**Crop-spraying quadcopter, 70 L**

**Who and why**
- Spray contractors and farm cooperatives, who buy through farm-machinery dealers.
- They treat fields too wet, steep or tall for a tractor, and move between several fields a day.
- The product is a folding agricultural quadcopter that carries and sprays 70 L of liquid.

**Targets**
- Payload 70 L; spray rate 40 L/min.
- Droplet size adjustable in flight, independent of the spray rate.
- Take-off mass at most 150 kg, the limit of the agricultural class in our markets.
- Hover at full load on at most 21 kW, for 5 minutes with a fifth of the charge left.
- Ready to fly, blades turning: within 3.7 m square.
- Folded, with blades on: within 1.4 m long, 1.7 m wide and 1.0 m high, for a small trailer.
- Unfolded by hand without tools. It must refuse to take off with an arm unlocked.
- Senses obstacles ahead and behind, and its height over the crop.

**Must accept**
- The battery pack our dealers stock: 52 V nominal (58 V full), 45 Ah, 20.4 kg. Its body is 224 mm wide, 133 mm deep and 397 mm high, with a plug facing down and a ledge on each flank.

**Environment**
- Pesticide and liquid fertiliser, sun, dust, air to 40 °C, a daily hose-down.
- Electrical boxes and connectors to IP67.

**Volume and cost**
- 1,500 a year.
- Dealer price about 15,000 US dollars without battery; factory cost at most 7,000.

**How we make things**
- We machine, cut sheet, weld, print prototypes and assemble in house. Regular suppliers cover plastics, castings, forgings, profiles, composites, rubber, springs, coatings and electronics.

**Design reasoning**

**What 150 kg leaves**

Seventy litres of water and the pack take 90.4 kg, so the machine itself may weigh 59.6 kg. I aim at 59.1 kg: 79.5 kg ready to fly and 149.5 kg loaded. On average each rotor then lifts 149.5 × 9.81 / 4 = 367 N in hover.

The 21 kW limit sets the rotor. With 1,600 mm propellers I estimate 25 N·m at 1,600 rpm, or 4.2 kW at the shaft and 90 A from the battery. Four rotors and 28 A for spraying and electronics make 388 A, or 20.2 kW. Hover power rises as the diameter falls, so 1,500 mm propellers need 96 A each and 21.4 kW, which is too much. At the other end, 1,800 mm propellers with 0.1 m between tips take 1.9 + 1.8 = 3.7 m, the whole footprint. I take 1,600 mm.

For gusts I allow 2,100 rpm. Thrust goes with speed squared: 630 N, at 43 N·m. A direct-drive outrunner rated at 29 N·m, with a 58 N·m peak, covers the average hover and the gust, and has no gearbox to seal. Loaded, the centre of mass lies about (79.5 × 0.15 + 70 × 0.03) / 149.5 = 0.09 m behind the rotors' centre, so each rear rotor lifts 367 × (1 + 0.09 / 0.87) = 405 N and needs 27.6 N·m. That is too close to 29 for an estimate: the motor's heating at this torque in 40 °C air has to be worked out and tested before release. I buy the stator, magnets and controller, and make the housing round two 6005 bearings. I estimate 2.3 kN on each from the rotor's tilting moment. With an 11 kN rating that gives (11 / 2.3)³ = 109 million turns, about 1,100 hours at hover speed.

Large rotors yaw a quadcopter slowly. I cant each by 4° about its arm, in the sense that helps. The sideways 367 × sin 4° = 26 N acts 1.2 m from the centre and adds 31 N·m to the motor's own 25 N·m.

**Arms that fold past each other**

An arm could fold upward, but then its latch holds the lift: 367 × 0.825 = 303 N·m in hover. I make the fold axis vertical, so a forked hinge takes that moment and the lock sees only forces in the plane of folding. At full thrust these are 36 N·m from the cant and 43 N·m from the motor, 79 N·m if they add. An over-centre lever pulls the joint shut with 3 kN, 42 mm from the pivot. It parts only at 126 N·m. Disc springs hold the preload, a turn button keeps the lever shut, and a Hall switch on each arm blocks take-off until its lever is closed.

The arms swing 128° and lie along the body. At one height they would collide, so the front pair stands 80 mm above the rear pair. The front arm folds first and the rear one passes beneath. Both snap into a cradle on the side beam.

The arm tube is rolled carbon, 50 mm outside and 46 mm inside. At the mouth of its head, full thrust gives 630 × 687 mm / 3,480 mm³ = 124 MPa. A 40 mm tube of the same wall would bend twice as far, and the rear tubes must also pass a 12 mm hose, two power cables and the spray leads.

Fork and arm head are aluminium forgings. At 6,000 forks a year the cost target speaks against billets: each would start at 101 × 89 × 74 mm, or 1.8 kg. The fork is the same above and below its middle, so one forging turned over serves every corner.

**Tank in the middle, battery behind**

The load that changes belongs near the rotors' centre, so the tank hangs between two side beams. The pack could stand on top, but 846 + 397 mm breaks the 1.0 m height. It goes behind the tank, sliding down between guides onto a blade socket. The flight board, lidar and front radar go ahead; a second board hangs under the rear crossbeam.

The side beams are extruded channels, 80 mm high and open inward, which also serve as cable ducts. Closed crossbeams keep the frame from twisting. The tank rests on four load cells, and sprung pins hold it down. It is rotationally moulded in HDPE: a blow mould costs too much to spread over 1,500 tanks a year. Necks and pump outlets are spin-welded on. The skids are bent 28 × 2 mm aluminium tube.

Folding the front arms carries 7.6 kg on each side back by about 1.14 m. With the battery in and the tank empty, the centre of mass then moves from about 0.15 m to 0.15 + 2 × 7.6 × 1.14 / 79.5 = 0.37 m behind the rotors' centre. Skids with straight rear legs would leave the ground just there, and the aircraft would tip back. So the rear legs crank backward below the crossbar, and the runners reach 0.44 m, for 0.1 kg more tube. The 70 mm in hand allow a slope of about 7°; on steeper ground one side is folded completely before the other, and they are unfolded the same way.

**Droplets without nozzles**

A pressure nozzle ties droplet size to flow. Spinning discs set it by their speed, so I use four atomizers, each with two discs turning opposite ways at up to about 15,000 rpm. They hang in pairs from the rear arms, in the downwash. A separate boom would be one more thing to fold.

Each atomizer passes 10 L/min. Two pumps give 20 L/min each, one per side. In a 9 mm bore that is 5.2 m/s, and 2.1 m of hose loses about 0.02 × 2.1 / 0.009 × ½ × 1,000 × 5.2² = 63 kPa. The pumps are sized for 1.8 bar, which leaves the rest for valves, fittings and bends.

**Ninety amps past a hinge**

Each arm has a pair of 16 mm² silicone cables from two copper bars in a sealed box. They pass through a 38 mm window in the fork and close by the pivot, so folding bends them little. The rotor feeds have no fuses, because a blown one would bring the aircraft down. The flight board and the rear board hang in die-cast lids with foam gaskets and IP67 sockets. The lamp housings have holes at the back for wires and screws. Silicone fills each wire hole and the end of the wires' sleeve before the nose goes on, and seals the screws under their heads and under the lamp board.

**Building and servicing it**

The frame is bolted first, then boards, landing gear and arms, rear arms before front. Motors and atomizers are built aside. Cables go in as each stage is finished, the long hoses after the tank; covers and propellers come last. In the field, the filler basket lifts out for rinsing, and six screws open each pump.

**Check against the brief**

- Payload 70 L: to be tested, by filling the first tanks.
- 40 L/min: to be tested; pumps and flow meter are rated for it.
- Droplet size independent of rate: met in principle by disc speed; the range is to be tested.
- Take-off mass: 149.5 kg with water by the mass budget, only 0.5 kg under the limit; to be tested on the scales. A denser mix must be filled by weight, which the load cells allow.
- Hover power: 20.2 kW by estimate in mild air. At 40 °C the air is 8% thinner and the rotors draw 4% more: (4 × 94 + 28) × 52 = 21.0 kW, with nothing in hand. To be tested hot; if it comes out higher, the aircraft needs larger propellers on longer arms.
- Five minutes: 36 Ah / 388 A = 5.6 minutes by estimate, 5.3 at 40 °C, to be tested.
- Flying footprint: met, 3.3 m square against 3.7 m.
- Folded size: met, about 1.2 m long, 1.5 m wide and 0.88 m high, against 1.4, 1.7 and 1.0 m. The rear blades, parked outward, set the width.
- Unfolding without tools: met in layout, by levers and turn buttons; the hand force on a lever that draws 3 kN has to be worked out. Take-off blocked with an arm unlocked: the switches are there, the function is to be tested.
- Sensing: met in layout, with lidar and radar ahead, two radars behind and one below; range to be tested.
- Battery pack: the 224 × 133 mm body has 0.8 mm to spare between the guides and 1 mm between the pads. The dealers' packs must be measured, ledges and plug included, before guides and socket are released.
- IP67: missed at the battery's plug, which has no seal round its contacts, and at the plugs of the lidar and the atomizer motors, which covers only shelter. The battery socket needs a rubber seal that the pack presses on, to be tried on the dealers' packs. The lidar and atomizer motors need sealed plugs, still to be chosen; those of the motors must carry 4.5 A and fit inside the stems. The other boxes and connectors are to be tested, and so are the lamps.
- Chemicals, sun, dust, heat and washing: to be tested.
- 1,500 a year: the chosen processes suit it, but assembly hours and the suppliers' capacity are still to be worked out.
- Factory cost: not costed. The forgings, extrusions, rotationally moulded tank and bought drives serve it, but before release parts and labour must be added up against the 7,000 US dollars, and the dealer price of about 15,000 checked.

Some weak spots remain. A quadcopter can't fly on three rotors. The flight board therefore holds it inside a mapped area clear of people, whose margin still has to be worked out from height and speed. By the cube law, all four at full thrust would draw about 810 A through a 500 A battery socket. The flight board therefore caps the total at 500 A. That is about what one rotor at full thrust, three in hover and the rest of the aircraft draw: 203 + 3 × 90 + 28 = 501 A. With all four pulling alike it allows (472 / 360)^(2/3) = 1.2 times the lift of hover. Whether this is enough in gusts, and how long the pack bears 500 A, has to be tested.

The seal of the battery socket and the sealed plugs of the lidar and atomizer motors aren't in the model that follows. Please don't release it for production until they are, until the flight board has the margin of its mapped area, and until the motors' heating, the dealers' packs and the cost have been checked.

design.py (build123d, millimetres) builds the pieces and their assembly, and ends with product, the parts list, where each made piece names the folder of its shop programs. Its other words: bodies: what moves as one, the first standing still; joins: how the copies of a body hold; joints: a tree, each at 0 in the pose drawn; stops: copies that meet at the end of a range; couples: gears, screws, belts and cables; followers: pushed along until they touch; order: each copy with the way it comes from, and how far; show: about six seconds of the product at work; bends: pressed aside as the other moves; carries: the load of its use; yearly: how many are made in a year; spec: the ratings, loads, sizes and flows of such a product; drives: what moves each axis; tools: tool points with their payload; balances: it walks, flies, swims or balances; harnesses: wires and cables with their ends, holds and runs, cut to length. Part 1 of 5:

FILE: design.py
"""Folding crop-spraying quadcopter: 70 L tank, four 1,600 mm rotors, four twin-disc atomizers. The nose points to -y."""
from collections import namedtuple
from functools import cache
from math import atan, atan2, cos, degrees, hypot, radians, sin, tan

from build123d import *


# ---------------------------------------------------------------- stock and standards
X, Y, Z = Vector(1, 0, 0), Vector(0, 1, 0), Vector(0, 0, 1)
SIDES = (1, -1)
CUT, KEEP = Mode.SUBTRACT, Mode.INTERSECT
SHEET, PLATE = 3.04, 4.76
WALL = 2.5  # moulded covers
ROOT_R = WALL / 2  # inside corners of mouldings
FOAM, GASKET_GAP = 3, 2  # gaskets are squeezed by a third
PITCH = {3: 0.5, 4: 0.7, 5: 0.8, 6: 1, 8: 1.25, 10: 1.5, 14: 2}  # ISO metric coarse
TAP_DRILL = {3: 2.5, 4: 3.3, 5: 4.2, 6: 5, 8: 6.8, 10: 8.5, 14: 12}
CLEAR = {3: 3.4, 4: 4.5, 5: 5.5, 6: 6.6}
CAP_HEAD = {3: (5.5, 2.5), 4: (7, 3), 5: (8.5, 4), 6: (10, 5), 10: (16, 8)}  # ISO 4762: head, key
BUTTON_HEAD = {3: (5.7, 1.65, 2), 4: (7.6, 2.2, 2.5), 5: (9.5, 2.75, 3), 6: (10.5, 3.3, 4)}  # ISO 7380: head, height, key
SUNK_HEAD = 2.24  # ISO 10642: head to thread
LOCK_NUT = {4: (7, 3.2, 1.8), 10: (16, 8.4, 3)}  # ISO 10511: flats, hexagon, insert

# ---------------------------------------------------------------- frame
BEAM_X, BEAM_WEB, BEAM_FLANGE, BEAM_LIP = 188, 4, 22, 8
BEAM_LOW, BEAM_TOP, BEAM_FRONT, BEAM_REAR = 516, 596, -378, 424
FLANGE_X = 175  # screw line on the side beams' flanges
FLANGE_Z = (BEAM_LOW + BEAM_LIP / 2, BEAM_TOP - BEAM_LIP / 2)
CROSS_DEEP, CROSS_HIGH = 28, 31.8  # half sizes of the crossbeam section
PORTS = [(y, z) for y in (-21, 21) for z in (-25, 25)]  # screw ports
WINDOW_D = 38  # cable way through fork and beam
DOWEL_D, DOWEL_LENGTH, DOWEL_IN_FORK, DOWEL_IN_BEAM = 8, 12, 3.6, 5  # ISO 13337 sleeves round the fork screws carry the shear
CROSS_WALL, CROSS_WINDOW, CROSS_RISER = 2.5, (117, 150), 154  # x of the cable ways in a crossbeam's thin side and floor
FRONT_Y, FRONT_Z, REAR_Y, REAR_Z = -322, 636, 306, 556
CORNER_SCREWS = [(-340, FLANGE_Z[0]), *((y, z) for y in (-263, -230) for z in FLANGE_Z)]
BULKHEAD_Y = FRONT_Y - CROSS_DEEP
BULKHEAD_FACE = BULKHEAD_Y - SHEET
BULKHEAD_SCREWS = [(x, FRONT_Z + z) for x in (-140, 140) for z in (-13, 13)]
GROMMETS, GROMMET_D = [(s * 126, 540) for s in SIDES], 40
REAR_WEB = REAR_Y + CROSS_DEEP
BOARD_PLATE_SCREWS = [(x, y) for x in (-60, 60) for y in (-9, -27)]
CRADLE_Y, CRADLE_HALF = -12, 15
CRADLE_SCREWS = [(y, z) for y in (-24, 24) for z in (536, 578)]
WHIP_X, WHIP_Z = 251, 520
TAIL_Y, TAIL_SIDE, TAIL_LOW, TAIL_TOP = 480, 176, 536, 688
TAIL_FACE = TAIL_Y + PLATE
TAIL_SCREWS = [(s * x, z) for s in SIDES for x, z in ((60, 552), (125, 668))]
TAIL_RADARS = [(s * 80, 606) for s in SIDES]
TAIL_DEEP = 30

# ---------------------------------------------------------------- arms: x runs along the tube, y toward the lock
SWEEP, FOLD, ARM_LENGTH, MOTOR_ROLL = 42, 128, 825, 4
HANDS = (-1, 1, -1, 1)  # front right, front left, rear left, rear right
TUBE_D, TUBE_WALL, TUBE_START = 50, 2, 62
FORK_BACK, FORK_FLOOR, FORK_GAP, FORK_SEAT, FORK_R = 46, 39, 33, 41, 28
PIVOT_D, BUSH_D, BUSH_FLANGE = 12, 14, 0.95
HEAD_HALF, HEAD_SIDE, HEAD_END, HEAD_SCREW_X = 32, 29, 138, 118
LUG_ROOT, LUG_FROM, LUG_TO, LUG_TIP, FORGE_DRAFT = 27, 33, 49, 50, 3
LINK_X, LINK_Y, LINK_SWING = 20, 42, 27
CAM_R, CAM_THROW, CAM_ANGLE, LEVER_SWING, LEVER_PIN_D = 9.5, 4, 175, 48, 12  # the cam draws 0.9 and rests 8 degrees past centre
CAM_PLATE, SPRING_STACK = 1.21, 7.2  # the disc springs give 0.4 for the lock's 3 kN
CATCH_X, CATCH_Y = 182, 45.4
DETENT_R, DETENT_BALL, DETENT_RISE = 6, 2.5, 0.48  # the ball stands so far into the catch
SLEEVE_X, SLEEVE_D = 314, 53
SADDLE_X, SADDLE_HALF, SADDLE_FACE, TUBE_PORT = -147, 83, 48, 28  # from the motor's axis
SADDLE_BOLTS, SADDLE_BOSS = [(s * 72, 37) for s in SIDES], 6
SADDLE_BAND, SADDLE_RIVETS, RIVET_HOLE = TUBE_D / 2 + 4.4, (-77, 77), 4.1
LINER_D, LINER_LENGTH = 24, 28  # keeps the cables off the carbon edge
ESC_SCREWS = [(s * 52, 33.5) for s in SIDES]
MOUNT_HALF, MOUNT_TOP, MOUNT_SIDE, MOUNT_PLATE = 30, 58, 56, 8
FOOT_SIDE, FOOT_LOW, FOOT_R, SLIT, CLAMP_HALF = 16, -50, 1, 3, 13
STEM_SCREWS = [(s * 7.5, -44.5) for s in SIDES]
MOUNT_PINCH, CLAMP_PINCH = [(s * 20.5, -37) for s in SIDES], [(0, -32)]
GUARD_SCREWS = [(MOUNT_SIDE, MOUNT_TOP - MOUNT_PLATE / 2), (FOOT_SIDE, -31.5)]  # y of the seat, z
GUARD_ROWS = [(64, 77, 75), (43, 81, 76), (34, 89, 80), (14, 90, 80), (-39, 62, 59), (-47, 52, 50)]  # z, reach at the tip, half width
GUARD_BACK, GUARD_TIP = -38, (79, 24)
MOUNT_RING = TUBE_D / 2 + 4
HOSE_D, HOSE_EYE = 12, (-55, 33)  # the hose turns round inside the guard and comes back through this eye

# ---------------------------------------------------------------- rotors: z from the top of the mount
MOTOR_D, RING_LOW, RING_TOP, RING_BORE, BELL_TOP = 152, 8, 46, 145, 54
STATOR_D, STATOR_BORE, STATOR_LOW, STATOR_TOP = 138, 104, 14, 38
PHASE_OUT, PHASE_CLOCK = 61, 138
SHAFT_D, BEARING_D, BEARING_W, BEARING_Z = 25, 47, 12, (5, 28)  # 6005 bearings, sealed, C3: 2.3 kN each from the rotor's tilting moment
SHAFT_HEAD, SHAFT_FLANGE, CAP_D, CAP_T, CAP_RECESS = 22, 4, 51, 1.21, 1.25
HUB_SEAT = BELL_TOP + SHAFT_FLANGE
MOTOR_SCREWS = [(x, y) for x in (-18, 18) for y in (-41, 41)]
HUB_SCREWS = [(x, y) for x in (-12.5, 12.5) for y in (-12.5, 12.5)]
HUB_LOWER, HUB_GAP, HUB_UPPER, BLADE_PIVOT, BLADE_WASHER = 7.94, 16, 6.35, 48, 1
PROP_R, HUB_SPACER_D, BLADE_SWING = 800, 46, 118.8
BLADE_SLEEVE, BLADE_SQUEEZE = 14, 0.03  # the blade turns on a steel sleeve, between washers that it squeezes
PROP_PITCH, CAMBER = 610, 0.04  # 367 N at about 1,600 rpm and 25 N m
BLADE_ROWS = [(112, 38, 13, 0), (170, 60, 13, 1), (260, 96, 13, 4), (350, 102, 11, 8), (480, 88, 8, 13), (630, 64, 6, 20), (745, 44, 4, 26), (PROP_R, 18, 2, 29)]  # radius, chord, thickness, rise
BLADE_HEADINGS = (254, 307, 284, 323)

# ---------------------------------------------------------------- atomizers: z from the tube's axis, x toward the other head
INNER_HEAD_X, INNER_HEAD_ROLL = -246, -1
STEM_TOP, STEM_R, STEM_FLANGE, BARREL_TOP, BARREL_LOW, BARREL_R = -50.5, 23.5, -153, -181, -245, 34.5
BARREL_PORTS = [(x, y) for x in (-21, 21) for y in (-21, 21)]
SPINNER_R, SPOUT_X, SPOUT_END = 24, 12.5, -261.5
BOX_TOP, BOX_FRONT, BOX_SIDE, PLUG_Z, VALVE_Z = -74, 50, 16, -87, -124
DRIVER_SCREWS = [(40, z) for z in (-105, -141)]
SPINNER_SCREWS = [(18 * cos(radians(a)), 18 * sin(radians(a))) for a in (70, 180, 290)]
FEED_Z, FEED_END, FEED_RISE, FEED_ARM = -251, 40, 60, 26
DISC_R, DISC_TOP, DISC_LOW, DISC_SEAT = 33, -266, -277, 6
HUB_FLOOR, SLEEVE_GROOVE = 1.5, 11.5  # under the screw in a shaft's end; DIN 471, 12 mm
PLASTIC_GRIP = 0.06  # interference of a moulded seat
VALVE_LEAN, VALVE_INLET, VALVE_END, WYE_X, WYE_Z = 21, 86, 102, 133, -138

# ---------------------------------------------------------------- landing gear
SKID_D, SKID_WALL, SKID_BEND, SKID_X, SKID_SPLAY, SKID_RAKE = 28, 2, 56, 265, 9, 20
SKID_FRONT, SKID_REAR, SKID_TOP = -505, 442, 500
SKID_KNEE, SKID_HEEL = 170, 620  # z and y: the rear leg cranks back below its tee, so that the aircraft stands with only the front arms folded
SKID_ARCH = [(-310, SKID_D / 2), (-215, 105), (160, 105), (258, SKID_D / 2)]
LEG_SCREWS, LEG_PLATE, SOCKET_LENGTH, SOCKET_BOLT, SOCKET_PAD = (-46, -28, 47), 6, 60, 42, 20
BAR_D, BAR_WALL, BAR_Z, BAR_GAP = 22, 1.5, (311, 221), 20
TEE_HALF = 27
TEE_BORE, TEE_SLIT = 71 / 64 * 25.4, 2  # slides along the leg until it is tightened
TEE_BOLTS = [(-25, 21, 6), (-21, -21, 6), (-50, 0, 15)]  # x, y, height of the boss
RADAR_FROM, RADAR_TO, RADAR_DROP, RADAR_R = -54, 58, 66, 42

# ---------------------------------------------------------------- tank and pumps
TANK_WALL, TANK_SIDE, TANK_FRONT, TANK_LOW, TANK_LEDGE, TANK_TOP, TANK_KNEE = 3.5, 161, -235, 263, 620, 846, 450
PUMP_X, PUMP_Z, PUMP_TILT, PUMP_CLOCK = 81, 296, 30, 48
FILLER, FILLER_D, FILLER_BORE, TANK_PORT = (46, 212), 142, 116, 28
DRAIN, DRAIN_D = (0, -80, TANK_LOW - 2), 38
NECK_HIGH, NECK_THREAD, NECK_RELIEF, NECK_PITCH, NECK_FOOT = 24, 15, 4, 3, 3.5  # filler and drain
LEVEL_Z, METER_Y, METER_X, METER_LOW, METER_TOP, METER_SCREWS = 283, -256, 20.5, 382, 481, (468, 496)
PANEL_X, PANEL_TOP, PANEL_HALF, PANEL_DEEP = 99, 482, 29, 4  # a sunk panel on each side of the front
BOSS_HIGH, LATCH_REACH, PACK_LATCH_REACH = 8, 32, 25.5
LOAD_CELLS, LATCHES, LATCH_Z = (-150, 85), (-120, 60), 538
SEAT_FLOOR, SEAT_FACE, SEAT_R, SEAT_SLOT, SEAT_RISE = 152, 163.5, 21, (7, 10), 1.5  # a pin has 0.5 below and beside it; the room above leaves the weight on the load cells
PUMP_JOINT, PUMP_OUTLET, PUMP_BACK, PUMP_END, UNION_END = 70, 83, 98, 165, 68  # from the tank's wall
STRAINER_RIM = 62  # its rim snaps into a groove, which keeps it out of the impeller
PUMP_LUGS = [(40 * cos(radians(a)), 40 * sin(radians(a))) for a in range(30, 360, 60)]
FLANGE_D, PUMP_LUG_D = 78, 10
OUTLET_FLANGE, SEAL_W, WEEP_ANGLES = 5, 5, (180 - PUMP_CLOCK, 180 + PUMP_CLOCK)  # one weep groove points down on either side
PUMP_MOTOR_SCREWS = [(20 * cos(radians(a)), 20 * sin(radians(a))) for a in (60, 180, 300)]

# ---------------------------------------------------------------- battery, nose and boards
PACK_SIDE, PACK_FRONT, PACK_REAR, PACK_LOW, PACK_TOP, PACK_LATCH_Z = 112, 340.5, 473.5, 338, 735, 704
PAD_X, PAD_Z, CLINCH_HOLE = 70, (573, 662), 14  # the pack slides between ramped pads with 0.5 a side
GUARD_PAD_Z = PACK_LATCH_Z + 22  # this pad leads the pack past the latch's body
LEAD_IN, PACK_LEDGE, PLUG_GAP = (10, 17), 24, 1  # the ledges stand on the guides before the plug bottoms
GUIDE_X, GUIDE_Z, GUIDE_FROM, GUIDE_WIDE, GUIDE_HIGH = 148.2, 562, 372, 35.8, 25  # middle and half sizes
GUIDE_SCREWS = [(y, GUIDE_Z + z) for y in (386, 412) for z in (-15, 15)]
GUIDE_PORTS = [(17 - GUIDE_WIDE, s * (GUIDE_HIGH - 5.5)) for s in SIDES]
SOCKET_LOW, SOCKET_TOP = REAR_Z + CROSS_HIGH, 616
SOCKET_SCREWS = [(x, REAR_Y + y) for x in (-54, 54) for y in (-9, 9)]
BUS_Y, BUS_Z, BUS_HALF, BUS_RIM, BUS_SEAT, BUS_SEAM = 272, 571, (67, 46), 20, 3.5, 12.3  # the bus box: z from its back
BUS_ROWS, BUS_STUD_X, BUS_TAB_X, LUG_T, FUSE_BLADE = (20, 35), 42, 12, 1, 0.8  # rows of the rear and the front arms' cables; the MIDI fuse's holes are 30 apart
BUS_SCREWS = [(s * 7.5, sum(BUS_ROWS) / 2) for s in SIDES]
BUS_POSTS = [(x, y) for x in (-56, 56) for y in (-9.3, 9.3)]
ARM_CABLE_D, SUPPLY_CABLE_D = 7.6, 6.5  # 16 and 10 mm2
BUS_STUDS = [(s * BUS_STUD_X, y) for y in BUS_ROWS for s in SIDES]
POST_LENGTH = 95
SENSOR_POSTS = [(s * x, z) for s in SIDES for x, z in ((48, 562), (34, 698))]
SENSOR_Y = BULKHEAD_FACE - POST_LENGTH
SENSOR_FACE = SENSOR_Y - SHEET
NOSE_BACK, NOSE_ROOF, NOSE_CHIN = -397, 722, 550
NOSE_SCREWS = [(s * 63, 628) for s in SIDES]
LIDAR_Y, COLLAR_HIGH = -449, 30
LIDAR_SCREWS = [(x, y) for x in (-19, 19) for y in (-24, 24)]
FRONT_RADAR_SCREWS = [(x, z) for x in (-22, 22) for z in (565, 655)]
CAMERA_Z, CAMERA_SCREW = 497, 19
LAMP_X, LAMP_Z, LAMP_DEEP, LAMP_SHELF, LAMP_SCREW, LED_PITCH = 49, 517, 32, 22, 14.5, 11
SHOULDER_TOP, SPACER_HIGH = FRONT_Z + CROSS_HIGH + 13 + WALL, 13
SHOULDER_SCREWS = [(112, FRONT_Y - 10), (112, FRONT_Y + 10)]
RTK_X, RTK_Y, RTK_WELL = 162, -332, 8
RTK_SCREWS = [(s * 20, 0) for s in SIDES]
BOARD_T, BOARD_CORNER = 1.6, 3
BOARD_RISE, PART_ROOM, LID_GAP, LID_WALL, LID_EAR, EAR_HIGH = 6, 12, 1.5, 3, 11, 7  # each board hangs in a sealed lid
LID_INSIDE = BOARD_RISE + BOARD_T + PART_ROOM
FLIGHT_BOARD, FLIGHT_Z, REAR_BOARD, REAR_BOARD_Y, LAMP_BOARD = (316, 72), 626, (210, 76), 288, (25, 37)
FLIGHT_POSTS, IMU_AT = [(x, y) for x in (-98, -24, 24, 98) for y in (-30, 30)], (0, -18)
REAR_POSTS = [(-98, 32), (98, 32), (-80, -32), (2, -32), (80, -32)]
FLIGHT_EARS = [(x, s * (FLIGHT_BOARD[1] / 2 + LID_EAR)) for x in (-130, -44, 44, 130) for s in SIDES]
REAR_EARS = [(s * (REAR_BOARD[0] / 2 + LID_EAR), y) for s in SIDES for y in (-26, 26)]


# ---------------------------------------------------------------- sealed sockets of the boards: piece, place, nets from pin 1
PLUGS = {"Sensor socket": "M8 4", "Radio socket": "M8 6", "Pump socket": "M12 4", "Arm socket": "M12 8", "Signal socket": "M12 12", "Power socket": "M12 power 4",
         "Spray socket": "M17 8", "Supply socket": "M23 2"}
SHELLS = {"M8": (10, 13, 8), "M12": (14, 17, 9), "M17": (17, 21, 12), "M23": (23, 27, 14)}  # panel thread, nut, height over the lid
CONTACTS = {"Sensor socket": (2.2, 0.9, 1.6), "Radio socket": (2.4, 0.8, 1.4), "Pump socket": (3.2, 1.2, 2.4), "Arm socket": (4, 0.9, 1.6), "Signal socket": (4.5, 0.8, 1.4),
            "Power socket": (3.6, 1.7, 3), "Spray socket": (5.2, 1.2, 2.4), "Supply socket": (4.5, 3.7, 6.6)}  # radius of the tails' circle, hole, pad
SENSE_BUS, SPRAY_BUS, VIDEO = ("SENSE_H", "SENSE_L"), ("SPRAY_H", "SPRAY_L"), ("VIDEO_P", "VIDEO_N")
DRIVE_BUS = [(f"DRIVE{k}_H", f"DRIVE{k}_L") for k in range(5)]  # one line, out and back through each speed controller in turn
HAND = {1: "right", -1: "left"}


def device(rail, pair=SENSE_BUS):
    return (rail, pair[0], "GND", pair[1])


POWER_PINS, LAMP_PINS = ("PUMP_LEFT", "FLIGHT", "PUMP_RIGHT", "GND"), ("LAMPS", "LAMP_RETURN")
SIGNAL_PINS = ("STANDBY", "GND", *DRIVE_BUS[0], *SENSE_BUS, *SPRAY_BUS, "PWM1", "PWM2", "PWM3", "PWM4")
FLIGHT_SOCKETS = {
    "power": ("Power socket", (118, -22), POWER_PINS),
    "signal": ("Signal socket", (-118, -22), SIGNAL_PINS),
    "lidar": ("Sensor socket", (58, 24), device("SIGHT")),
    "radar": ("Sensor socket", (42, -22), device("SIGHT")),
    "camera": ("Sensor socket", (-42, -22), device("CAMERA", VIDEO)),
    "meter": ("Sensor socket", (112, 20), device("TANK", SPRAY_BUS)),
    "level": ("Sensor socket", (-112, 20), device("TANK", SPRAY_BUS)),
    "radio": ("Radio socket", (130, 2), (*device("RADIO"), *VIDEO)),
}
REAR_SOCKETS = {
    "supply": ("Supply socket", (0, 20), ("GND", "+52V")),
    "power": ("Power socket", (53, 26), POWER_PINS),
    "signal": ("Signal socket", (-53, 26), SIGNAL_PINS),
    "battery": ("Sensor socket", (96, -7), device("PACK")),
    "terrain": ("Sensor socket", (-96, -7), device("SIGHT")),
}
for s, front, rear in ((1, 1, 4), (-1, 2, 3)):
    side = HAND[s]
    FLIGHT_SOCKETS |= {f"{side} lamp": ("Sensor socket", (s * 62, -22), (*LAMP_PINS, None, None)), f"{side} cell": ("Sensor socket", (s * 148, 20), device("TANK", SPRAY_BUS)),
                       f"{side} RTK": ("Sensor socket", (s * 130, 20), device(f"RTK_{side.upper()}")), f"{side} pump": ("Pump socket", (s * 143, -22), device(f"PUMP_{side.upper()}", SPRAY_BUS))}
    REAR_SOCKETS |= {f"{side} cell": ("Sensor socket", (s * 96, 12), device("TANK", SPRAY_BUS)), f"{side} tail": ("Sensor socket", (s * 96, -26), device("SIGHT")),
                     f"spray {rear}": ("Spray socket", (s * 29, 22), (f"OUTER{rear}", f"INNER{rear}", f"VALVE{rear}", f"VALVE{rear}_RETURN", *SPRAY_BUS, "GND", "GND")),
                     **{f"arm {n}": ("Arm socket", (s * x, y), (*DRIVE_BUS[n - 1], *DRIVE_BUS[n], f"PWM{n}", "GND", "LOCKS", f"LOCK{n}")) for n, x, y in ((front, 76, 26), (rear, 73, 0))}}

# ================================================================ features that many pieces share
Bore = namedtuple("Bore", "at along d depth tap thread ream flat sink", defaults=(0, 0, False, False, 0))


def slope(angle):
    return tan(radians(angle))


def plain(spots, along, d, through, **kind):
    """Holes whose full diameter reaches that deep."""
    return [Bore(Vector(p), along, d, through, **kind) for p in spots]


def tapped(spots, along, size, thread):
    return [Bore(Vector(p), along, TAP_DRILL[size], thread + 2 * PITCH[size], size, thread) for p in spots]


def winding(points):
    return sum(a[0] * b[1] - a[1] * b[0] for a, b in zip(points, [*points[1:], points[0]]))


def outline(points, plane=Plane.XY, corner=0):
    with BuildSketch(plane) as sketch:
        Polygon(*(points if winding(points) > 0 else points[::-1]), align=None)
        if corner:
            fillet(sketch.vertices(), corner)
    return sketch.sketch


def oblong(u0, u1, v0, v1, plane=Plane.XY, corner=0):
    return outline([(u0, v0), (u1, v0), (u1, v1), (u0, v1)], plane, corner)


def both_sides(half):
    """The outline of which these points are the right half."""
    return [*half, *((-u, v) for u, v in reversed(half))]


def above_and_below(half):
    return [*half, *((u, -v) for u, v in reversed(half))]


def strip(a, b, width):
    """Corners of a rib from a to b."""
    k = width / 2 / hypot(b[0] - a[0], b[1] - a[1])
    du, dv = (a[1] - b[1]) * k, (b[0] - a[0]) * k
    return [(a[0] - du, a[1] - dv), (b[0] - du, b[1] - dv), (b[0] + du, b[1] + dv), (a[0] + du, a[1] + dv)]


def level(z):
    return Plane.XY.offset(z)


def facing_front(y):
    """Sketch plane in x and z, whose normal points to -y."""
    return Plane.XZ.offset(-y)


def block(x0, x1, y0, y1, z0, z1, mode=Mode.ADD, corner=0):
    extrude(oblong(x0, x1, y0, y1, level(z0), corner), z1 - z0, mode=mode)


def turned(profile, mode=Mode.ADD, plane=Plane.XZ):
    """Revolves (radius, height) about the plane's second axis."""
    revolve(outline(profile, plane), Axis(plane.origin, plane.y_dir), mode=mode)


def rod(at, along, d, length, mode=Mode.ADD, draft=0):
    """A round boss or pocket, which narrows by its draft."""
    foot = (Align.CENTER, Align.CENTER, Align.MIN)
    with Locations(Plane(Vector(at), z_dir=along)):
        if draft:
            Cone(d / 2, d / 2 - length * slope(draft), length, align=foot, mode=mode)
        else:
            Cylinder(d / 2, length, align=foot, mode=mode)


def drafted(points, plane, height, draft, mode=Mode.ADD, corner=0):
    """A polygon raised (or sunk) from the plane, its sides leaning in by the draft."""
    shift, far = abs(height) * slope(draft), []
    for k, p in enumerate(points):
        a, b = (Vector(p) - Vector(points[k - 1])).normalized(), (Vector(points[(k + 1) % len(points)]) - Vector(p)).normalized()
        q = Vector(p) + Z.cross(a + b) * (shift if winding(points) > 0 else -shift) / (1 + a.dot(b))
        far.append((q.X, q.Y))
    loft([outline(points, plane, corner), outline(far, plane.offset(height), corner and corner - shift)], ruled=True, mode=mode)


def box_points(u0, u1, v0, v1):
    return [(u0, v0), (u1, v0), (u1, v1), (u0, v1)]


def around(size, margin):
    """Corners of a centred rectangle with that margin."""
    return box_points(*(s * (length / 2 + margin) for length in size for s in (-1, 1)))


def drill(holes):
    """Drills, reams and taps the holes; a twist drill leaves its 118 degree point."""
    for h in holes:
        r = h.d / 2
        mouth = [(h.tap / 2, 0), (h.tap / 2, h.thread), (r, h.thread)] if h.tap else [(h.sink / 2, 0), (r, h.sink / 2 - r)] if h.sink else [(r, 0)]
        axis = Plane(h.at, z_dir=h.along)
        turned([(0, 0), *mouth, (r, h.depth), (0, h.depth + (0 if h.flat else 0.6 * r))], CUT, Plane(h.at, axis.x_dir, -axis.y_dir))


def drilled(blank, holes):
    with BuildPart() as piece:
        add(blank)
        drill(holes)
    return piece.part


def sharp_edges(part, longer=0.01):
    """The edges over that length at which two faces meet at an angle, each with the faces' normals."""
    normals = {}
    for face in part.faces():
        for edge in face.edges().filter_by(lambda e: e.length > longer):
            normals.setdefault(edge, []).append(face.normal_at(edge @ 0.5))
    return {edge: n for edge, n in normals.items() if n[0].get_angle(n[-1]) > 20}


def inside_corners(part, longer=0.01):
    """Those of the sharp edges that lie in a hollow."""
    return ShapeList(edge for edge, (a, b) in sharp_edges(part, longer).items() if a.cross(edge % 0.5).dot(b) > 0)


def faceted(facets, inside, inset=0, edge=0):
    """The convex body round a point, bounded by facets of three corners each."""
    with BuildPart() as body:
        with Locations(inside):
            Box(1500, 1500, 1500)
        for corners in facets:
            a, b, c = map(Vector, corners)
            normal = (b - a).cross(c - a).normalized()
            normal *= 1 if normal.dot(a - Vector(inside)) > 0 else -1
            split(bisect_by=Plane(a - normal * inset, z_dir=normal), keep=Keep.BOTTOM)
        if edge:
            fillet(body.edges(), edge - inset)
    return body.part


def paired(*facets):
    return [*facets, *([(-x, y, z) for x, y, z in f] for f in facets)]


def across(a, b):
    """A facet that runs along x, through two (y, z)."""
    return [(0, *a), (1, *a), (0, *b)]


def upright(a, b):
    """A vertical facet through two (x, y)."""
    return [(*a, 0), (*a, 1), (*b, 0)]


def cut_plate(points, thickness, rounds=(), holes=(), corner=4):
    """Flat plate on z = 0: its outline, cut holes as (places, diameter), and drilled ones."""
    with BuildPart() as plate:
        with BuildSketch():
            add(outline(points, corner=corner))
            for spots, d in rounds:
                with Locations(*spots):
                    Circle(d / 2, mode=CUT)
        extrude(amount=thickness)
        drill(holes)
    return plate.part


def make_ring(outside, bore, height):
    with BuildPart() as ring:
        turned(box_points(bore / 2, outside / 2, 0, height))
    return ring.part


def other_hand(part, plane=Plane.YZ):
    with BuildPart() as mirrored:
        add(part.mirror(plane))
    return mirrored.part


def spot(frame, *point):
    return (frame * Pos(*point)).position


def way(frame, direction):
    return spot(frame, *direction) - frame.position


def flip(hand):
    """Turns a piece over for an arm whose lock is on its right."""
    return Rot(90 - 90 * hand, 0, 0)


def about(hand):
    return Rot(0, 0, 90 - 90 * hand)


# ================================================================ skeleton
FRONT_X, REAR_X = BEAM_X + PLATE + FORK_BACK, BEAM_X + FORK_BACK
PIVOTS = [(FRONT_X, FRONT_Y, FRONT_Z), (-FRONT_X, FRONT_Y, FRONT_Z), (-REAR_X, REAR_Y, REAR_Z), (REAR_X, REAR_Y, REAR_Z)]
HEADINGS = (-SWEEP, 180 + SWEEP, 180 - SWEEP, SWEEP)
ARMS = [Pos(*p) * Rot(0, 0, a) for p, a in zip(PIVOTS, HEADINGS)]
LOCKS = [arm * flip(h) for arm, h in zip(ARMS, HANDS)]
FORKS = [lock * Rot(0, 0, -SWEEP) for lock in LOCKS]
PODS = [arm * Pos(ARM_LENGTH, 0, 0) * Rot(MOTOR_ROLL * h, 0, 0) for arm, h in zip(ARMS, HANDS)]
MOUNTS = [pod * about(h) for pod, h in zip(PODS, HANDS)]
SADDLES = [pod * Pos(SADDLE_X, 0, 0) * flip(h) for pod, h in zip(PODS, HANDS)]
MOTORS = [pod * Pos(0, 0, MOUNT_TOP) for pod in PODS]
ROTORS = [motor * Rot(0, 0, b - a) for motor, a, b in zip(MOTORS, HEADINGS, BLADE_HEADINGS)]
BLADES = [rotor * about(s) * Pos(BLADE_PIVOT, 0, HUB_SEAT + HUB_LOWER + HUB_GAP / 2) for rotor in ROTORS for s in SIDES]
OUTER_HEADS = [pod * Rot(0, 0, 180) for pod in PODS[2:]]
INNER_HEADS = [arm * Pos(ARM_LENGTH + INNER_HEAD_X, 0, 0) * Rot(INNER_HEAD_ROLL * h, 0, 0) for arm, h in zip(ARMS[2:], HANDS[2:])]
HEADS = [head for pair in zip(OUTER_HEADS, INNER_HEADS) for head in pair]
VALVES = [head * Pos(0, 0, VALVE_Z) * Rot(-VALVE_LEAN * h, 0, 0) for head, h in zip(OUTER_HEADS, HANDS[2:])]
CAM = (CAM_THROW * cos(radians(CAM_ANGLE)), CAM_THROW * sin(radians(CAM_ANGLE)))
LEVER_X = LUG_TO - (LINK_Y + CAM[1] - LUG_ROOT) * slope(FORGE_DRAFT) + (CAM_PLATE + CAM_R) / cos(radians(FORGE_DRAFT)) - CAM[0]
FEED_WAY = Vector(cos(radians(FEED_RISE)), 0, sin(radians(FEED_RISE)))
FEED_MOUTH = Vector(FEED_END + 6, 0, FEED_Z) + FEED_WAY * FEED_ARM
WYE_WAYS = [Vector(-sin(radians(50)), 0, -cos(radians(50))), Vector(FEED_WAY.X, 0, -FEED_WAY.Z)]


def in_fork(x, y):
    """A point of the open arm, in the fork's plan."""
    p = spot(Rot(0, 0, SWEEP), x, y, 0)
    return p.X, p.Y


def on_skid(y, z):
    return Vector(SKID_X - (z - SKID_D / 2) * slope(SKID_SPLAY), y, z)


def on_leg(end, z):
    """The axis of the right front (-1) or rear (1) leg at that height."""
    return on_skid((SKID_REAR if end > 0 else SKID_FRONT) - end * (z - SKID_D / 2) * slope(SKID_RAKE), z)


def sided(side, p):
    p = Vector(p)
    return Vector(side * p.X, p.Y, p.Z)


def leg_down(end):
    return (on_leg(end, 0) - on_leg(end, 1)).normalized()


def on_slope(x, z):
    """A frame on the tank's overhanging front, z outward."""
    return Pos(x, TANK_FRONT + (TANK_KNEE - z) * slope(PUMP_TILT), z) * Rot(90 + PUMP_TILT, 0, 0)


SKID_POINTS = [on_leg(-1, SKID_TOP), on_leg(-1, SKID_D / 2), *(on_skid(*p) for p in SKID_ARCH), on_skid(SKID_HEEL, SKID_D / 2), on_leg(1, SKID_KNEE), on_leg(1, SKID_TOP)]
SKID_NORMAL = Vector(cos(radians(SKID_SPLAY)), 0, sin(radians(SKID_SPLAY)))
LEGS = {(s, e): Pos(sided(s, on_leg(e, BEAM_LOW))) * about(e) for s in SIDES for e in SIDES}
LEG_INSET = FLANGE_X - on_leg(1, BEAM_LOW).X
BAR_HALF = [on_leg(e, z).X for e, z in zip((-1, 1), BAR_Z)]
TEES = [Plane(sided(s, on_leg(e, z)), X * s, (X * s).cross(-leg_down(e))).location for e, z in zip((-1, 1), BAR_Z) for s in SIDES]
TERRAIN = Pos(0, on_leg(1, BAR_Z[1]).Y, BAR_Z[1] - RADAR_DROP) * Plane.YZ.location
PUMPS = [on_slope(s * PUMP_X, PUMP_Z) * Rot(0, 0, 90 + s * PUMP_CLOCK) for s in SIDES]
LEVEL = on_slope(0, LEVEL_Z)
TANK_BOSSES = [*(Pos(0, TANK_FRONT, z) * Rot(90, 0, 0) for z in METER_SCREWS), *(LEVEL * Pos(s * 20, 0, 0) for s in SIDES)]
SEATS = [Plane((s * SEAT_FLOOR, y, LATCH_Z + SEAT_RISE), Y, X * s).location for s in SIDES for y in LATCHES]
FILLER_RIM, DRAIN_RIM = Pos(*FILLER, TANK_TOP + NECK_HIGH), Pos(DRAIN) * Rot(180, 0, 0) * Pos(0, 0, NECK_HIGH)
CRADLES = [Pos(0, CRADLE_Y, 0) * about(s) for s in SIDES]
LAMPS = [Pos(s * LAMP_X, SENSOR_FACE, LAMP_Z) * Rot(90, 0, 0) for s in SIDES]
BOXES = [Pos(0, BULKHEAD_FACE, FLIGHT_Z) * Rot(90, 0, 0), Pos(0, REAR_BOARD_Y, REAR_Z - CROSS_HIGH - PLATE) * Rot(180, 0, 0)]
FLIGHT, REAR = (box * Pos(0, 0, BOARD_RISE) for box in BOXES)
BUS = Pos(0, BUS_Y, BUS_Z) * Rot(90, 0, 0)
CELLS = [Pos(s * FLANGE_X, y, BEAM_TOP) * about(1 if y > 0 else -1) for y in LOAD_CELLS for s in SIDES]
CELL_SCREWS = (32, 46)  # from the load button
HOSE_CLIPS = (-175,)
TIE_MOUNT_HIGH, DUCT_TIES, LOOM_Z, TRUNK_Z, CROSS_TIE = 4.6, (-190, -64, 78, 190), 574, 552, 140
CROSS_TIES = [Plane((CROSS_TIE if x > 0 else -CROSS_TIE, y + end * (CROSS_DEEP - BEAM_WEB), z), X, Y * -end).location for (x, y, z), end in zip(PIVOTS, (-1, -1, 1, 1))]


# ================================================================ frame
SIDE_BEAM_HOLES = [
    *plain([(BEAM_X, REAR_Y, REAR_Z)], -X, WINDOW_D, BEAM_WEB + 1, flat=True),
    *plain([(BEAM_X, REAR_Y + y, REAR_Z + z) for y, z in PORTS], -X, DOWEL_D, BEAM_WEB + 1),
    *plain([(BEAM_X, *p) for p in GUIDE_SCREWS], -X, CLEAR[5], BEAM_WEB + 1),
    *tapped([(BEAM_X, *p) for p in CORNER_SCREWS], -X, 5, 11),
    *tapped([(BEAM_X, CRADLE_Y + y, z) for y, z in CRADLE_SCREWS], -X, 4, BEAM_WEB + 2),
    *plain([(BEAM_X, y, LATCH_Z) for y in LATCHES], -X, CLINCH_HOLE, BEAM_WEB + 1),
    *tapped([(FLANGE_X, on_leg(e, BEAM_LOW).Y + e * y, BEAM_LOW) for e in SIDES for y in LEG_SCREWS], Z, 5, BEAM_LIP + 2),
    *tapped([(FLANGE_X, y, BEAM_LOW) for y in HOSE_CLIPS], Z, 4, BEAM_LIP + 2),
    *tapped([spot(cell, 0, y, 0) for cell in CELLS[::2] for y in CELL_SCREWS], -Z, 5, BEAM_LIP + 2),
]


@cache
def make_side_beam_right():
    """Channel, open inboard: it is also the cable duct."""
    web, lip = BEAM_X - BEAM_WEB, BEAM_X - BEAM_FLANGE
    low, top = BEAM_LOW + BEAM_LIP, BEAM_TOP - BEAM_LIP
    section = [(BEAM_X, BEAM_LOW), (BEAM_X, BEAM_TOP), (lip, BEAM_TOP), (lip, top), (web, top), (web, low), (lip, low), (lip, BEAM_LOW)]
    with BuildPart() as beam:
        extrude(outline(section, facing_front(BEAM_REAR), 0.8), BEAM_REAR - BEAM_FRONT)
        drill(SIDE_BEAM_HOLES)
    return beam.part


def make_side_beam_left():
    return other_hand(make_side_beam_right())


def port_threads(half):
    ends = [([(s * half, y, z) for y, z in PORTS], X * -s) for s in SIDES]
    return [h for end in ends for h in tapped(*end, 6, 21) + plain(*end, DOWEL_D, DOWEL_IN_BEAM)]


FRONT_CROSSBEAM_HOLES = [
    *port_threads(BEAM_X),
    *tapped([(x, CROSS_DEEP, z - FRONT_Z) for x, z in BULKHEAD_SCREWS], -Y, 4, 6),
    *tapped([(s * x, FRONT_Y - y, CROSS_HIGH) for s in SIDES for x, y in SHOULDER_SCREWS], -Z, 4, 6),
]
REAR_CROSSBEAM_HOLES = [
    *port_threads(BEAM_X - BEAM_WEB),
    *tapped([(x, REAR_BOARD_Y - y - REAR_Y, -CROSS_HIGH) for x, y in BOARD_PLATE_SCREWS], Z, 4, 6),
    *plain([(s * CROSS_RISER, 0, -CROSS_HIGH) for s in SIDES], Z, 22, BEAM_WEB + 1),
    *tapped([(x, y - REAR_Y, CROSS_HIGH) for x, y in SOCKET_SCREWS], -Z, 4, 6),
]


def crossbeam(half, holes):
    """Closed box with four screw ports, which keeps the frame from twisting; a cable window near each end of its -y side."""
    with BuildPart() as beam:
        with BuildSketch(Plane.YZ):
            RectangleRounded(2 * CROSS_DEEP, 2 * CROSS_HIGH, 2)
            add(oblong(CROSS_WALL - CROSS_DEEP, CROSS_DEEP - BEAM_WEB, BEAM_WEB - CROSS_HIGH, CROSS_HIGH - BEAM_WEB), mode=CUT)
            with Locations(*PORTS):
                RectangleRounded(12, 12, 1.5)
                Circle(TAP_DRILL[6] / 2, mode=CUT)
        extrude(amount=half, both=True)
        with BuildSketch(facing_front(-CROSS_DEEP)):
            for s in SIDES:
                SlotCenterPoint((s * sum(CROSS_WINDOW) / 2, 0), (s * CROSS_WINDOW[1], 0), WINDOW_D - 2)
        extrude(amount=-CROSS_WALL, mode=CUT)
        drill(holes)
    return beam.part


def make_front_crossbeam():
    return crossbeam(BEAM_X, FRONT_CROSSBEAM_HOLES)


def make_rear_crossbeam():
    return crossbeam(BEAM_X - BEAM_WEB, REAR_CROSSBEAM_HOLES)


def make_corner_plate():
    """Lifts the front fork above the side beam; drawn in y and z."""
    shape = [(BULKHEAD_Y - 2, BEAM_LOW - 2.5), (-215, BEAM_LOW - 2.5), (-215, 600), (-262, 604), (-288, 677), (BULKHEAD_Y - 2, 677)]
    return cut_plate(shape, PLATE, [([(FRONT_Y, FRONT_Z)], WINDOW_D)], CORNER_PLATE_HOLES)


CORNER_PLATE_HOLES = [*plain([(*p, PLATE) for p in CORNER_SCREWS], -Z, 5.2, PLATE + 1), *plain([(FRONT_Y + y, FRONT_Z + z, PLATE) for y, z in PORTS], -Z, DOWEL_D, PLATE + 1)]
RADIO_SCREWS = [(s * 25, 520) for s in SIDES]
BULKHEAD_HOLES = tapped([(x, FLIGHT_Z + z, SHEET) for x, z in FLIGHT_EARS], -Z, 3, SHEET + 1)


def make_bulkhead():
    shape = both_sides([(163, 510), (163, 564), (165, 578), (165, 598), (186, 598), (186, 670), (146, 670), (136, 678), (124, 678), (114, 670), (96, 670), (50, 724)])
    return cut_plate(shape, SHEET, [([*BULKHEAD_SCREWS, *SENSOR_POSTS, *RADIO_SCREWS], CLEAR[4]), (GROMMETS, GROMMET_D)], BULKHEAD_HOLES)


BOARD_PLATE_HOLES = tapped([(*p, PLATE) for p in REAR_EARS], -Z, 3, PLATE + 1)


def make_board_plate():
    """Closes the rear board's lid, under the crossbeam"""
    return cut_plate(box_points(-121, 121, -45, 45), PLATE, [(BOARD_PLATE_SCREWS, CLEAR[4])], BOARD_PLATE_HOLES, 12)


TAIL_PLATE_HOLES = [
    *tapped([(*p, PLATE) for p in TAIL_SCREWS], -Z, 4, PLATE + 2),
    *tapped([(x, z + s * 31, PLATE) for x, z in TAIL_RADARS for s in SIDES], -Z, 4, PLATE + 2),
    *plain([(0, PACK_LATCH_Z, PLATE)], -Z, CLINCH_HOLE, PLATE + 1),
]


def make_tail_plate():
    """Closes the frame behind the battery; the notch in its foot drains the cover and clears its gate mark"""
    shape = both_sides([(9, TAIL_LOW + 2), (13, TAIL_LOW - 2), (TAIL_SIDE, TAIL_LOW - 2), (TAIL_SIDE, 640), (154, TAIL_TOP), (30, TAIL_TOP), (18, GUARD_PAD_Z + 12)])
    ports = [(s * (GUIDE_X + x), GUIDE_Z + z) for s in SIDES for x, z in GUIDE_PORTS]
    return cut_plate(shape, PLATE, [(ports, CLEAR[5]), ([(s * GUIDE_X, GUIDE_Z) for s in SIDES], 26), ([(0, 612)], 88)], TAIL_PLATE_HOLES)


def make_tail_cover():
    """Radome over the two rear radars."""
    def rim(inset):
        return both_sides([(TAIL_SIDE - inset, TAIL_LOW - 2 + inset), (TAIL_SIDE - inset, 640 - 0.2 * inset), (154 - 0.6 * inset, TAIL_TOP - inset)])
    with BuildPart() as cover:
        drafted(rim(0), Plane.XY, TAIL_DEEP + WALL, 6, corner=12)
        drafted(rim(WALL), Plane.XY, TAIL_DEEP, 6, CUT, 12 - WALL)
        fillet(inside_corners(cover.part), ROOT_R)
        for p in TAIL_SCREWS:
            rod((*p, TAIL_DEEP), Z, CLEAR[4], WALL, CUT)
    return cover.part


GUIDE_HOLES = [*tapped([(GUIDE_WIDE, y, z - GUIDE_Z) for y, z in GUIDE_SCREWS], -X, 5, 8), *tapped([(x, TAIL_Y, z) for x, z in GUIDE_PORTS], -Y, 5, 12)]


def make_battery_guide():
    """Hollow rail with a lead-in, which carries the battery and the tail plate"""
    def section(wall, back):
        return above_and_below([(GUIDE_WIDE - back, GUIDE_HIGH - wall), (LEAD_IN[0] - GUIDE_WIDE + 0.6 * wall, GUIDE_HIGH - wall), (wall - GUIDE_WIDE, GUIDE_HIGH - LEAD_IN[1] - 0.3 * wall)])
    with BuildPart() as guide:
        with BuildSketch(facing_front(TAIL_Y)):
            add(outline(section(0, 0), corner=3))
            add(outline(section(2.5, 6), corner=2), mode=CUT)
            with Locations(*GUIDE_PORTS):
                RectangleRounded(10, 10, 2)
                Circle(TAP_DRILL[5] / 2, mode=CUT)
        extrude(amount=TAIL_Y - GUIDE_FROM)
        drill(GUIDE_HOLES)
    return guide.part


BUS_BAR_HOLES = tapped([(*p, PLATE) for p in [*BUS_STUDS, (BUS_TAB_X, 0)]], -Z, 5, PLATE + 2)


def make_bus_bar():
    """140 mm2 of copper, 200 A to each end; its tab feeds the boards"""
    end, low, high, left, right = BUS_STUD_X + 8, BUS_ROWS[0] - 7.5, BUS_ROWS[1] + 7, BUS_TAB_X - 6.5, BUS_TAB_X + 6.5
    return cut_plate([(-end, low), (left, low), (left, -6), (right, -6), (right, low), (end, low), (end, high), (-end, high)], PLATE, [(BUS_SCREWS, CLEAR[5])], BUS_BAR_HOLES, 3)


BUS_OUTLINE = box_points(*(s * half for half in BUS_HALF for s in SIDES))
SEAL_HALF, SEAL_HIGH, TERMINAL_PAD = 41, BUS_RIM - BUS_SEAM, (14, 6)


def make_bus_box():
    """Holds plus above and minus below, parted by a wall; the cables leave through a split seal at each end"""
    (x, y), post = BUS_HALF, BUS_POSTS[-1]
    with BuildPart() as box:
        drafted(BUS_OUTLINE, level(BUS_RIM), -BUS_RIM, 0.6, corner=3)
        drafted(box_points(WALL - x, x - WALL, WALL - y, y - WALL), level(BUS_RIM), WALL - BUS_RIM, 0.6, CUT)
        partition = [(-1, -post[1] - 1), (post[0], -post[1] - 1), (post[0], 1 - post[1]), (1, 1 - post[1])]
        drafted([(s * u, s * v) for s in SIDES for u, v in partition], level(WALL), BUS_RIM - WALL, 0.6)
        for p in BUS_POSTS:
            rod((*p, WALL), Z, 8.4, BUS_RIM + GASKET_GAP - WALL, draft=0.6)
        fillet(inside_corners(box.part).filter_by(lambda e: e.center().Z < BUS_RIM - 1), ROOT_R)
        rod((BUS_STUD_X, 0, WALL), Z, 12, BUS_SEAT + PLATE - WALL, draft=1)
        rod((BUS_STUD_X, 0, 0), -Z, 12, WALL, draft=1)
        rod((BUS_STUD_X, 0, BUS_SEAT + PLATE), -Z, 6, 8.5, CUT)
        for s in SIDES:
            half, row = Plane(about(s)), BUS_SCREWS[0][1]
            drafted(box_points(-34, 34, row - 10, row + 10), half.offset(WALL), BUS_SEAT - WALL, 5)
            drafted(box_points(-TERMINAL_PAD[0] - 0.2, TERMINAL_PAD[0] + 0.2, row - TERMINAL_PAD[1] - 0.2, row + TERMINAL_PAD[1] + 0.2), half, BUS_SEAT, -1, CUT)
            drafted(box_points(x - 4, x + 1, 0.6 - SEAL_HALF, SEAL_HALF - 0.6), half.offset(BUS_SEAM - SEAL_HIGH), 2 * SEAL_HIGH, -3, CUT)  # the seal wedges in between leaning flanks
        for p in BUS_POSTS:
            rod((*p, BUS_RIM + GASKET_GAP), -Z, 4, 7, CUT)
            rod((*p, 0), Z, 4.6, BUS_RIM - 7, CUT, 0.6)
    return box.part


def make_bus_lid():
    with BuildPart() as lid:
        drafted(BUS_OUTLINE, Plane.XY, WALL, 2, corner=3)
        for p in BUS_POSTS:
            rod((*p, 0), Z, CLEAR[3], WALL, CUT)
    return lid.part


def make_cable_seal():
    """Half of a seal, flanged to sit in the bus box's wall; the cables lie on z = 0"""
    with BuildPart() as seal:
        drafted(box_points(-2, 2, -SEAL_HALF - 0.3, SEAL_HALF + 0.3), Plane.XY, SEAL_HIGH, 0.6)
        for s in SIDES:
            drafted(box_points(s * 1.3, s * 3.5, -SEAL_HALF - 1.5, SEAL_HALF + 1.5), Plane.XY, SEAL_HIGH, 0.6)
        for y in (0, *(s * row for s in SIDES for row in BUS_ROWS)):
            rod((-5, y, 0), X, ARM_CABLE_D if y else SUPPLY_CABLE_D, 10, CUT)
    return seal.part


def frame_gasket(size, inside, outside):
    with BuildPart() as gasket:
        extrude(outline(around(size, outside), corner=outside - inside + 1), FOAM)
        extrude(outline(around(size, inside), corner=2), FOAM, mode=CUT)
    return gasket.part


def make_bus_gasket():
    return frame_gasket([2 * half for half in BUS_HALF], -4, 0.5)


NOTCHES = [(x + abs(y - CRADLE_Y) * slope(90 + SWEEP - FOLD), z) for x, y, z in (PIVOTS[0], PIVOTS[3])]


def cradle_pocket(cell):
    """The room between ribs, down to the middle web; the slit in the upper jaw takes half the radius."""
    root = ROOT_R if cell.area > 2 * cell.outer_wire().length else ROOT_R / 2
    corner = root + 0.3
    mouth = cell.outer_wire().offset_2d(-corner, Kind.INTERSECTION).offset_2d(corner)
    with BuildPart() as pocket:
        extrude(facing_front(-CRADLE_HALF) * Face(mouth), CRADLE_HALF - 1.5, Y, taper=0.7)
        fillet(pocket.faces().sort_by(Axis.Y)[-1].edges(), root)
    return pocket.part

def cradle_moulding():
    """Ribbed double clip for the folded arms; its mouths are 1 mm narrower than their rubber sleeves."""
    seat, mouth = SLEEVE_D / 2 + 1, SLEEVE_D / 2 - 0.5
    back = BEAM_X + 0.2
    shape = [(back, BEAM_LOW + 2), (225, 513), (268, 513), (272, 520), (272, 664), (264, 672), (219, 670), (203, 600), (back, BEAM_TOP - 2)]
    ribs = [((212, 510), (212, 596)), ((185, 596), (275, 596))]
    for x, z in NOTCHES:
        ribs += [((x, z), (x + 80 * cos(radians(a)), z + 80 * sin(radians(a)))) for a in (165, 195)]
        ribs += [((x, z), (x + 52 * cos(radians(a)), z + 52 * sin(radians(a)))) for a in (130, 230)]
    with BuildSketch() as cells:
        offset(outline(shape), -3)
        for x, z in NOTCHES:
            with Locations((x, z)):
                RegularPolygon(seat + 3, 12, major_radius=False, rotation=15, mode=CUT)
            add(oblong(x, x + 40, z - mouth - 3, z + mouth + 3), mode=CUT)
        for a, b in ribs:
            add(outline(strip(a, b, 2.4)), mode=CUT)
        add(oblong(WHIP_X - 4.8, WHIP_X + 4.8, WHIP_Z - 9, WHIP_Z + 9), mode=CUT)
    with BuildPart() as cradle:
        drafted(shape, Plane.XZ, CRADLE_HALF, 1)
        for x, z in NOTCHES:
            rod((x, 0, z), -Y, 2 * seat, CRADLE_HALF, CUT, -1)
            drafted(box_points(x, x + 40, z - mouth, z + mouth), Plane.XZ, CRADLE_HALF, -1, CUT)
        for cell in cells.faces().filter_by(lambda f: f.area > 0.9 * f.outer_wire().length):
            add(cradle_pocket(cell), mode=CUT)
        for _, z in CRADLE_SCREWS[:2]:
            drafted(box_points(BEAM_X, BEAM_X + 3.6, z - 8, z + 8), Plane.XZ, 32, 0.5)
        drafted(box_points(WHIP_X - 2.2, WHIP_X + 2.2, WHIP_Z - 4, WHIP_Z + 5.5), Plane.XZ, CRADLE_HALF, -0.6, CUT, 1)
        mirror(about=Plane.XZ)
    return cradle.part


CRADLE_HOLES = plain([(BEAM_X + 4, *p) for p in CRADLE_SCREWS], -X, CLEAR[4], 5)


def make_cradle():
    return drilled(cradle_moulding(), CRADLE_HOLES)


# ================================================================ landing gear
SKID_HOLES = plain([on_leg(e, BEAM_LOW) + leg_down(e) * SOCKET_BOLT + SKID_NORMAL * SKID_D / 2 for e in SIDES], -SKID_NORMAL, 5.2, SKID_D + 1)


def make_skid():
    """One flat bent tube serves both sides."""
    with BuildPart() as skid:
        with BuildLine() as path:
            FilletPolyline(*SKID_POINTS, radius=SKID_BEND)
        with BuildSketch(Plane(SKID_POINTS[0], z_dir=leg_down(-1))):
            Circle(SKID_D / 2)
            Circle(SKID_D / 2 - SKID_WALL, mode=CUT)
        sweep(path=path.wire())
        drill(SKID_HOLES)
    return skid.part


SOCKET_CROSS = leg_down(1) * SOCKET_BOLT
SOCKET_FLOOR = (on_leg(1, BEAM_LOW) - on_leg(1, SKID_TOP)).length
LEG_MOUNT_HOLES = [
    *plain([leg_down(1) * SOCKET_LENGTH], -leg_down(1), TEE_BORE, SOCKET_LENGTH - SOCKET_FLOOR),
    *plain([(LEG_INSET, y, 0) for y in LEG_SCREWS], -Z, CLEAR[5], LEG_PLATE + 1),
    *plain([SOCKET_CROSS + SKID_NORMAL * SOCKET_PAD], -SKID_NORMAL, 5.2, 9),
    *tapped([SOCKET_CROSS - SKID_NORMAL * (SOCKET_PAD + 1)], SKID_NORMAL, 5, 9),
]


def leg_mount_casting():
    """Slanted socket on a foot, for the right rear and left front legs; the tube stands on its shoulder, and the bolt pinches its slit."""
    down = leg_down(1)
    with BuildPart() as foot:
        extrude(outline([(-21.5, -54), (-2, -54), (23, -16), (23, 22), (-2, 55), (-21.5, 55)], corner=6), -9.5)
        extrude(outline([(-30, -LEG_PLATE), (-5, -LEG_PLATE), (-1, -11), (-30, -11)], Plane.XZ), 60, both=True, mode=CUT)
    with BuildPart() as mount:
        rod(down * -9, down, 38.5, SOCKET_LENGTH + 9, draft=1)
        drafted(box_points(-SOCKET_PAD - 0.83, SOCKET_PAD + 0.83, -7.5, 7.5), Plane(down * -9, SKID_NORMAL, down), SOCKET_LENGTH + 9, 1)
        add(foot.part)
        extrude(outline([(-50, 0), (-2, 0), (2.2, -5.2), (50, -5.2), (50, 30), (-50, 30)], Plane.XZ), 60, both=True, mode=CUT)  # steps down under the fork
        for end in SIDES:
            rod(down * (SOCKET_FLOOR - 2), down * end, SKID_D - 3, SOCKET_LENGTH, CUT, -1.2)
        drafted(box_points(-1.6, 1.6, 10, 25), Plane(down * SOCKET_LENGTH, SKID_NORMAL, down), -36, 1, CUT)
    return mount.part


def make_leg_mount_a():
    return drilled(leg_mount_casting(), LEG_MOUNT_HOLES)


def make_leg_mount_b():
    return other_hand(make_leg_mount_a())


TEE_UP = Vector(-leg_down(1).X, hypot(leg_down(1).Y, leg_down(1).Z), 0)
TEE_HOLES = plain([TEE_UP * (TEE_HALF + 1)], -TEE_UP, TEE_BORE, 2 * TEE_HALF + 9, flat=True)


def tee_leg_core(end):
    """One of the two side cores that rough out the collar's bore."""
    with BuildPart() as core:
        rod((-2.1 * end, 0, 0), Y * end, SKID_D - 5.5, TEE_HALF + 4, draft=-0.55)
    return core.part


def tee_bar_core():
    """The side core that forms the crossbar's socket and the slit."""
    with BuildPart() as core:
        rod((1 - BAR_GAP, 0, 0), -X, BAR_D + 0.2, 48, draft=-0.55)
        rod((0, 0, 0), -X, BAR_D - 2.4, BAR_GAP, draft=-0.55)
        drafted(box_points(-30, 30, -TEE_SLIT / 2, TEE_SLIT / 2), Plane.YZ, -90, -0.55)
        add([tee_leg_core(end) for end in SIDES], mode=CUT)
    return core.part


def tee_blank():
    """Slit collar for the leg, with two gusseted cheeks that take the crossbar from -x."""
    leg, bar = SKID_D / 2 + 3.3, BAR_D / 2 + 3
    with BuildPart() as tee:
        turned(above_and_below([(0, TEE_HALF + 0.5), (leg, TEE_HALF)]), plane=Plane((0, 0, 0), TEE_UP.cross(Z), Z))
        turned([(0, 0), (bar, 0), (bar, 64), (0, 64.5)], plane=Plane((0, 0, 0), Y, Z))
        for s in SIDES:
            drafted([(-17, 22), (-27, 27.5), (-60, 12), (-60, -12), (-25, -27.5), (-4, -26)], Plane.XY, s * 4.2, 2)
            for x, y, high in TEE_BOLTS:
                rod((x, y, 0), Z * s, 10.5, high, draft=1)
                rod((x, y, 0), Z * s, 4.3, high, CUT, -1)
    return tee.part


def make_tee_clamp():
    with BuildPart() as tee:
        add(tee_blank())
        add(tee_bar_core(), mode=CUT)
        drill(TEE_HOLES)
    return tee.part


HANGER_T = 7.94
HANGER_X = (RADAR_FROM - HANGER_T, RADAR_TO)
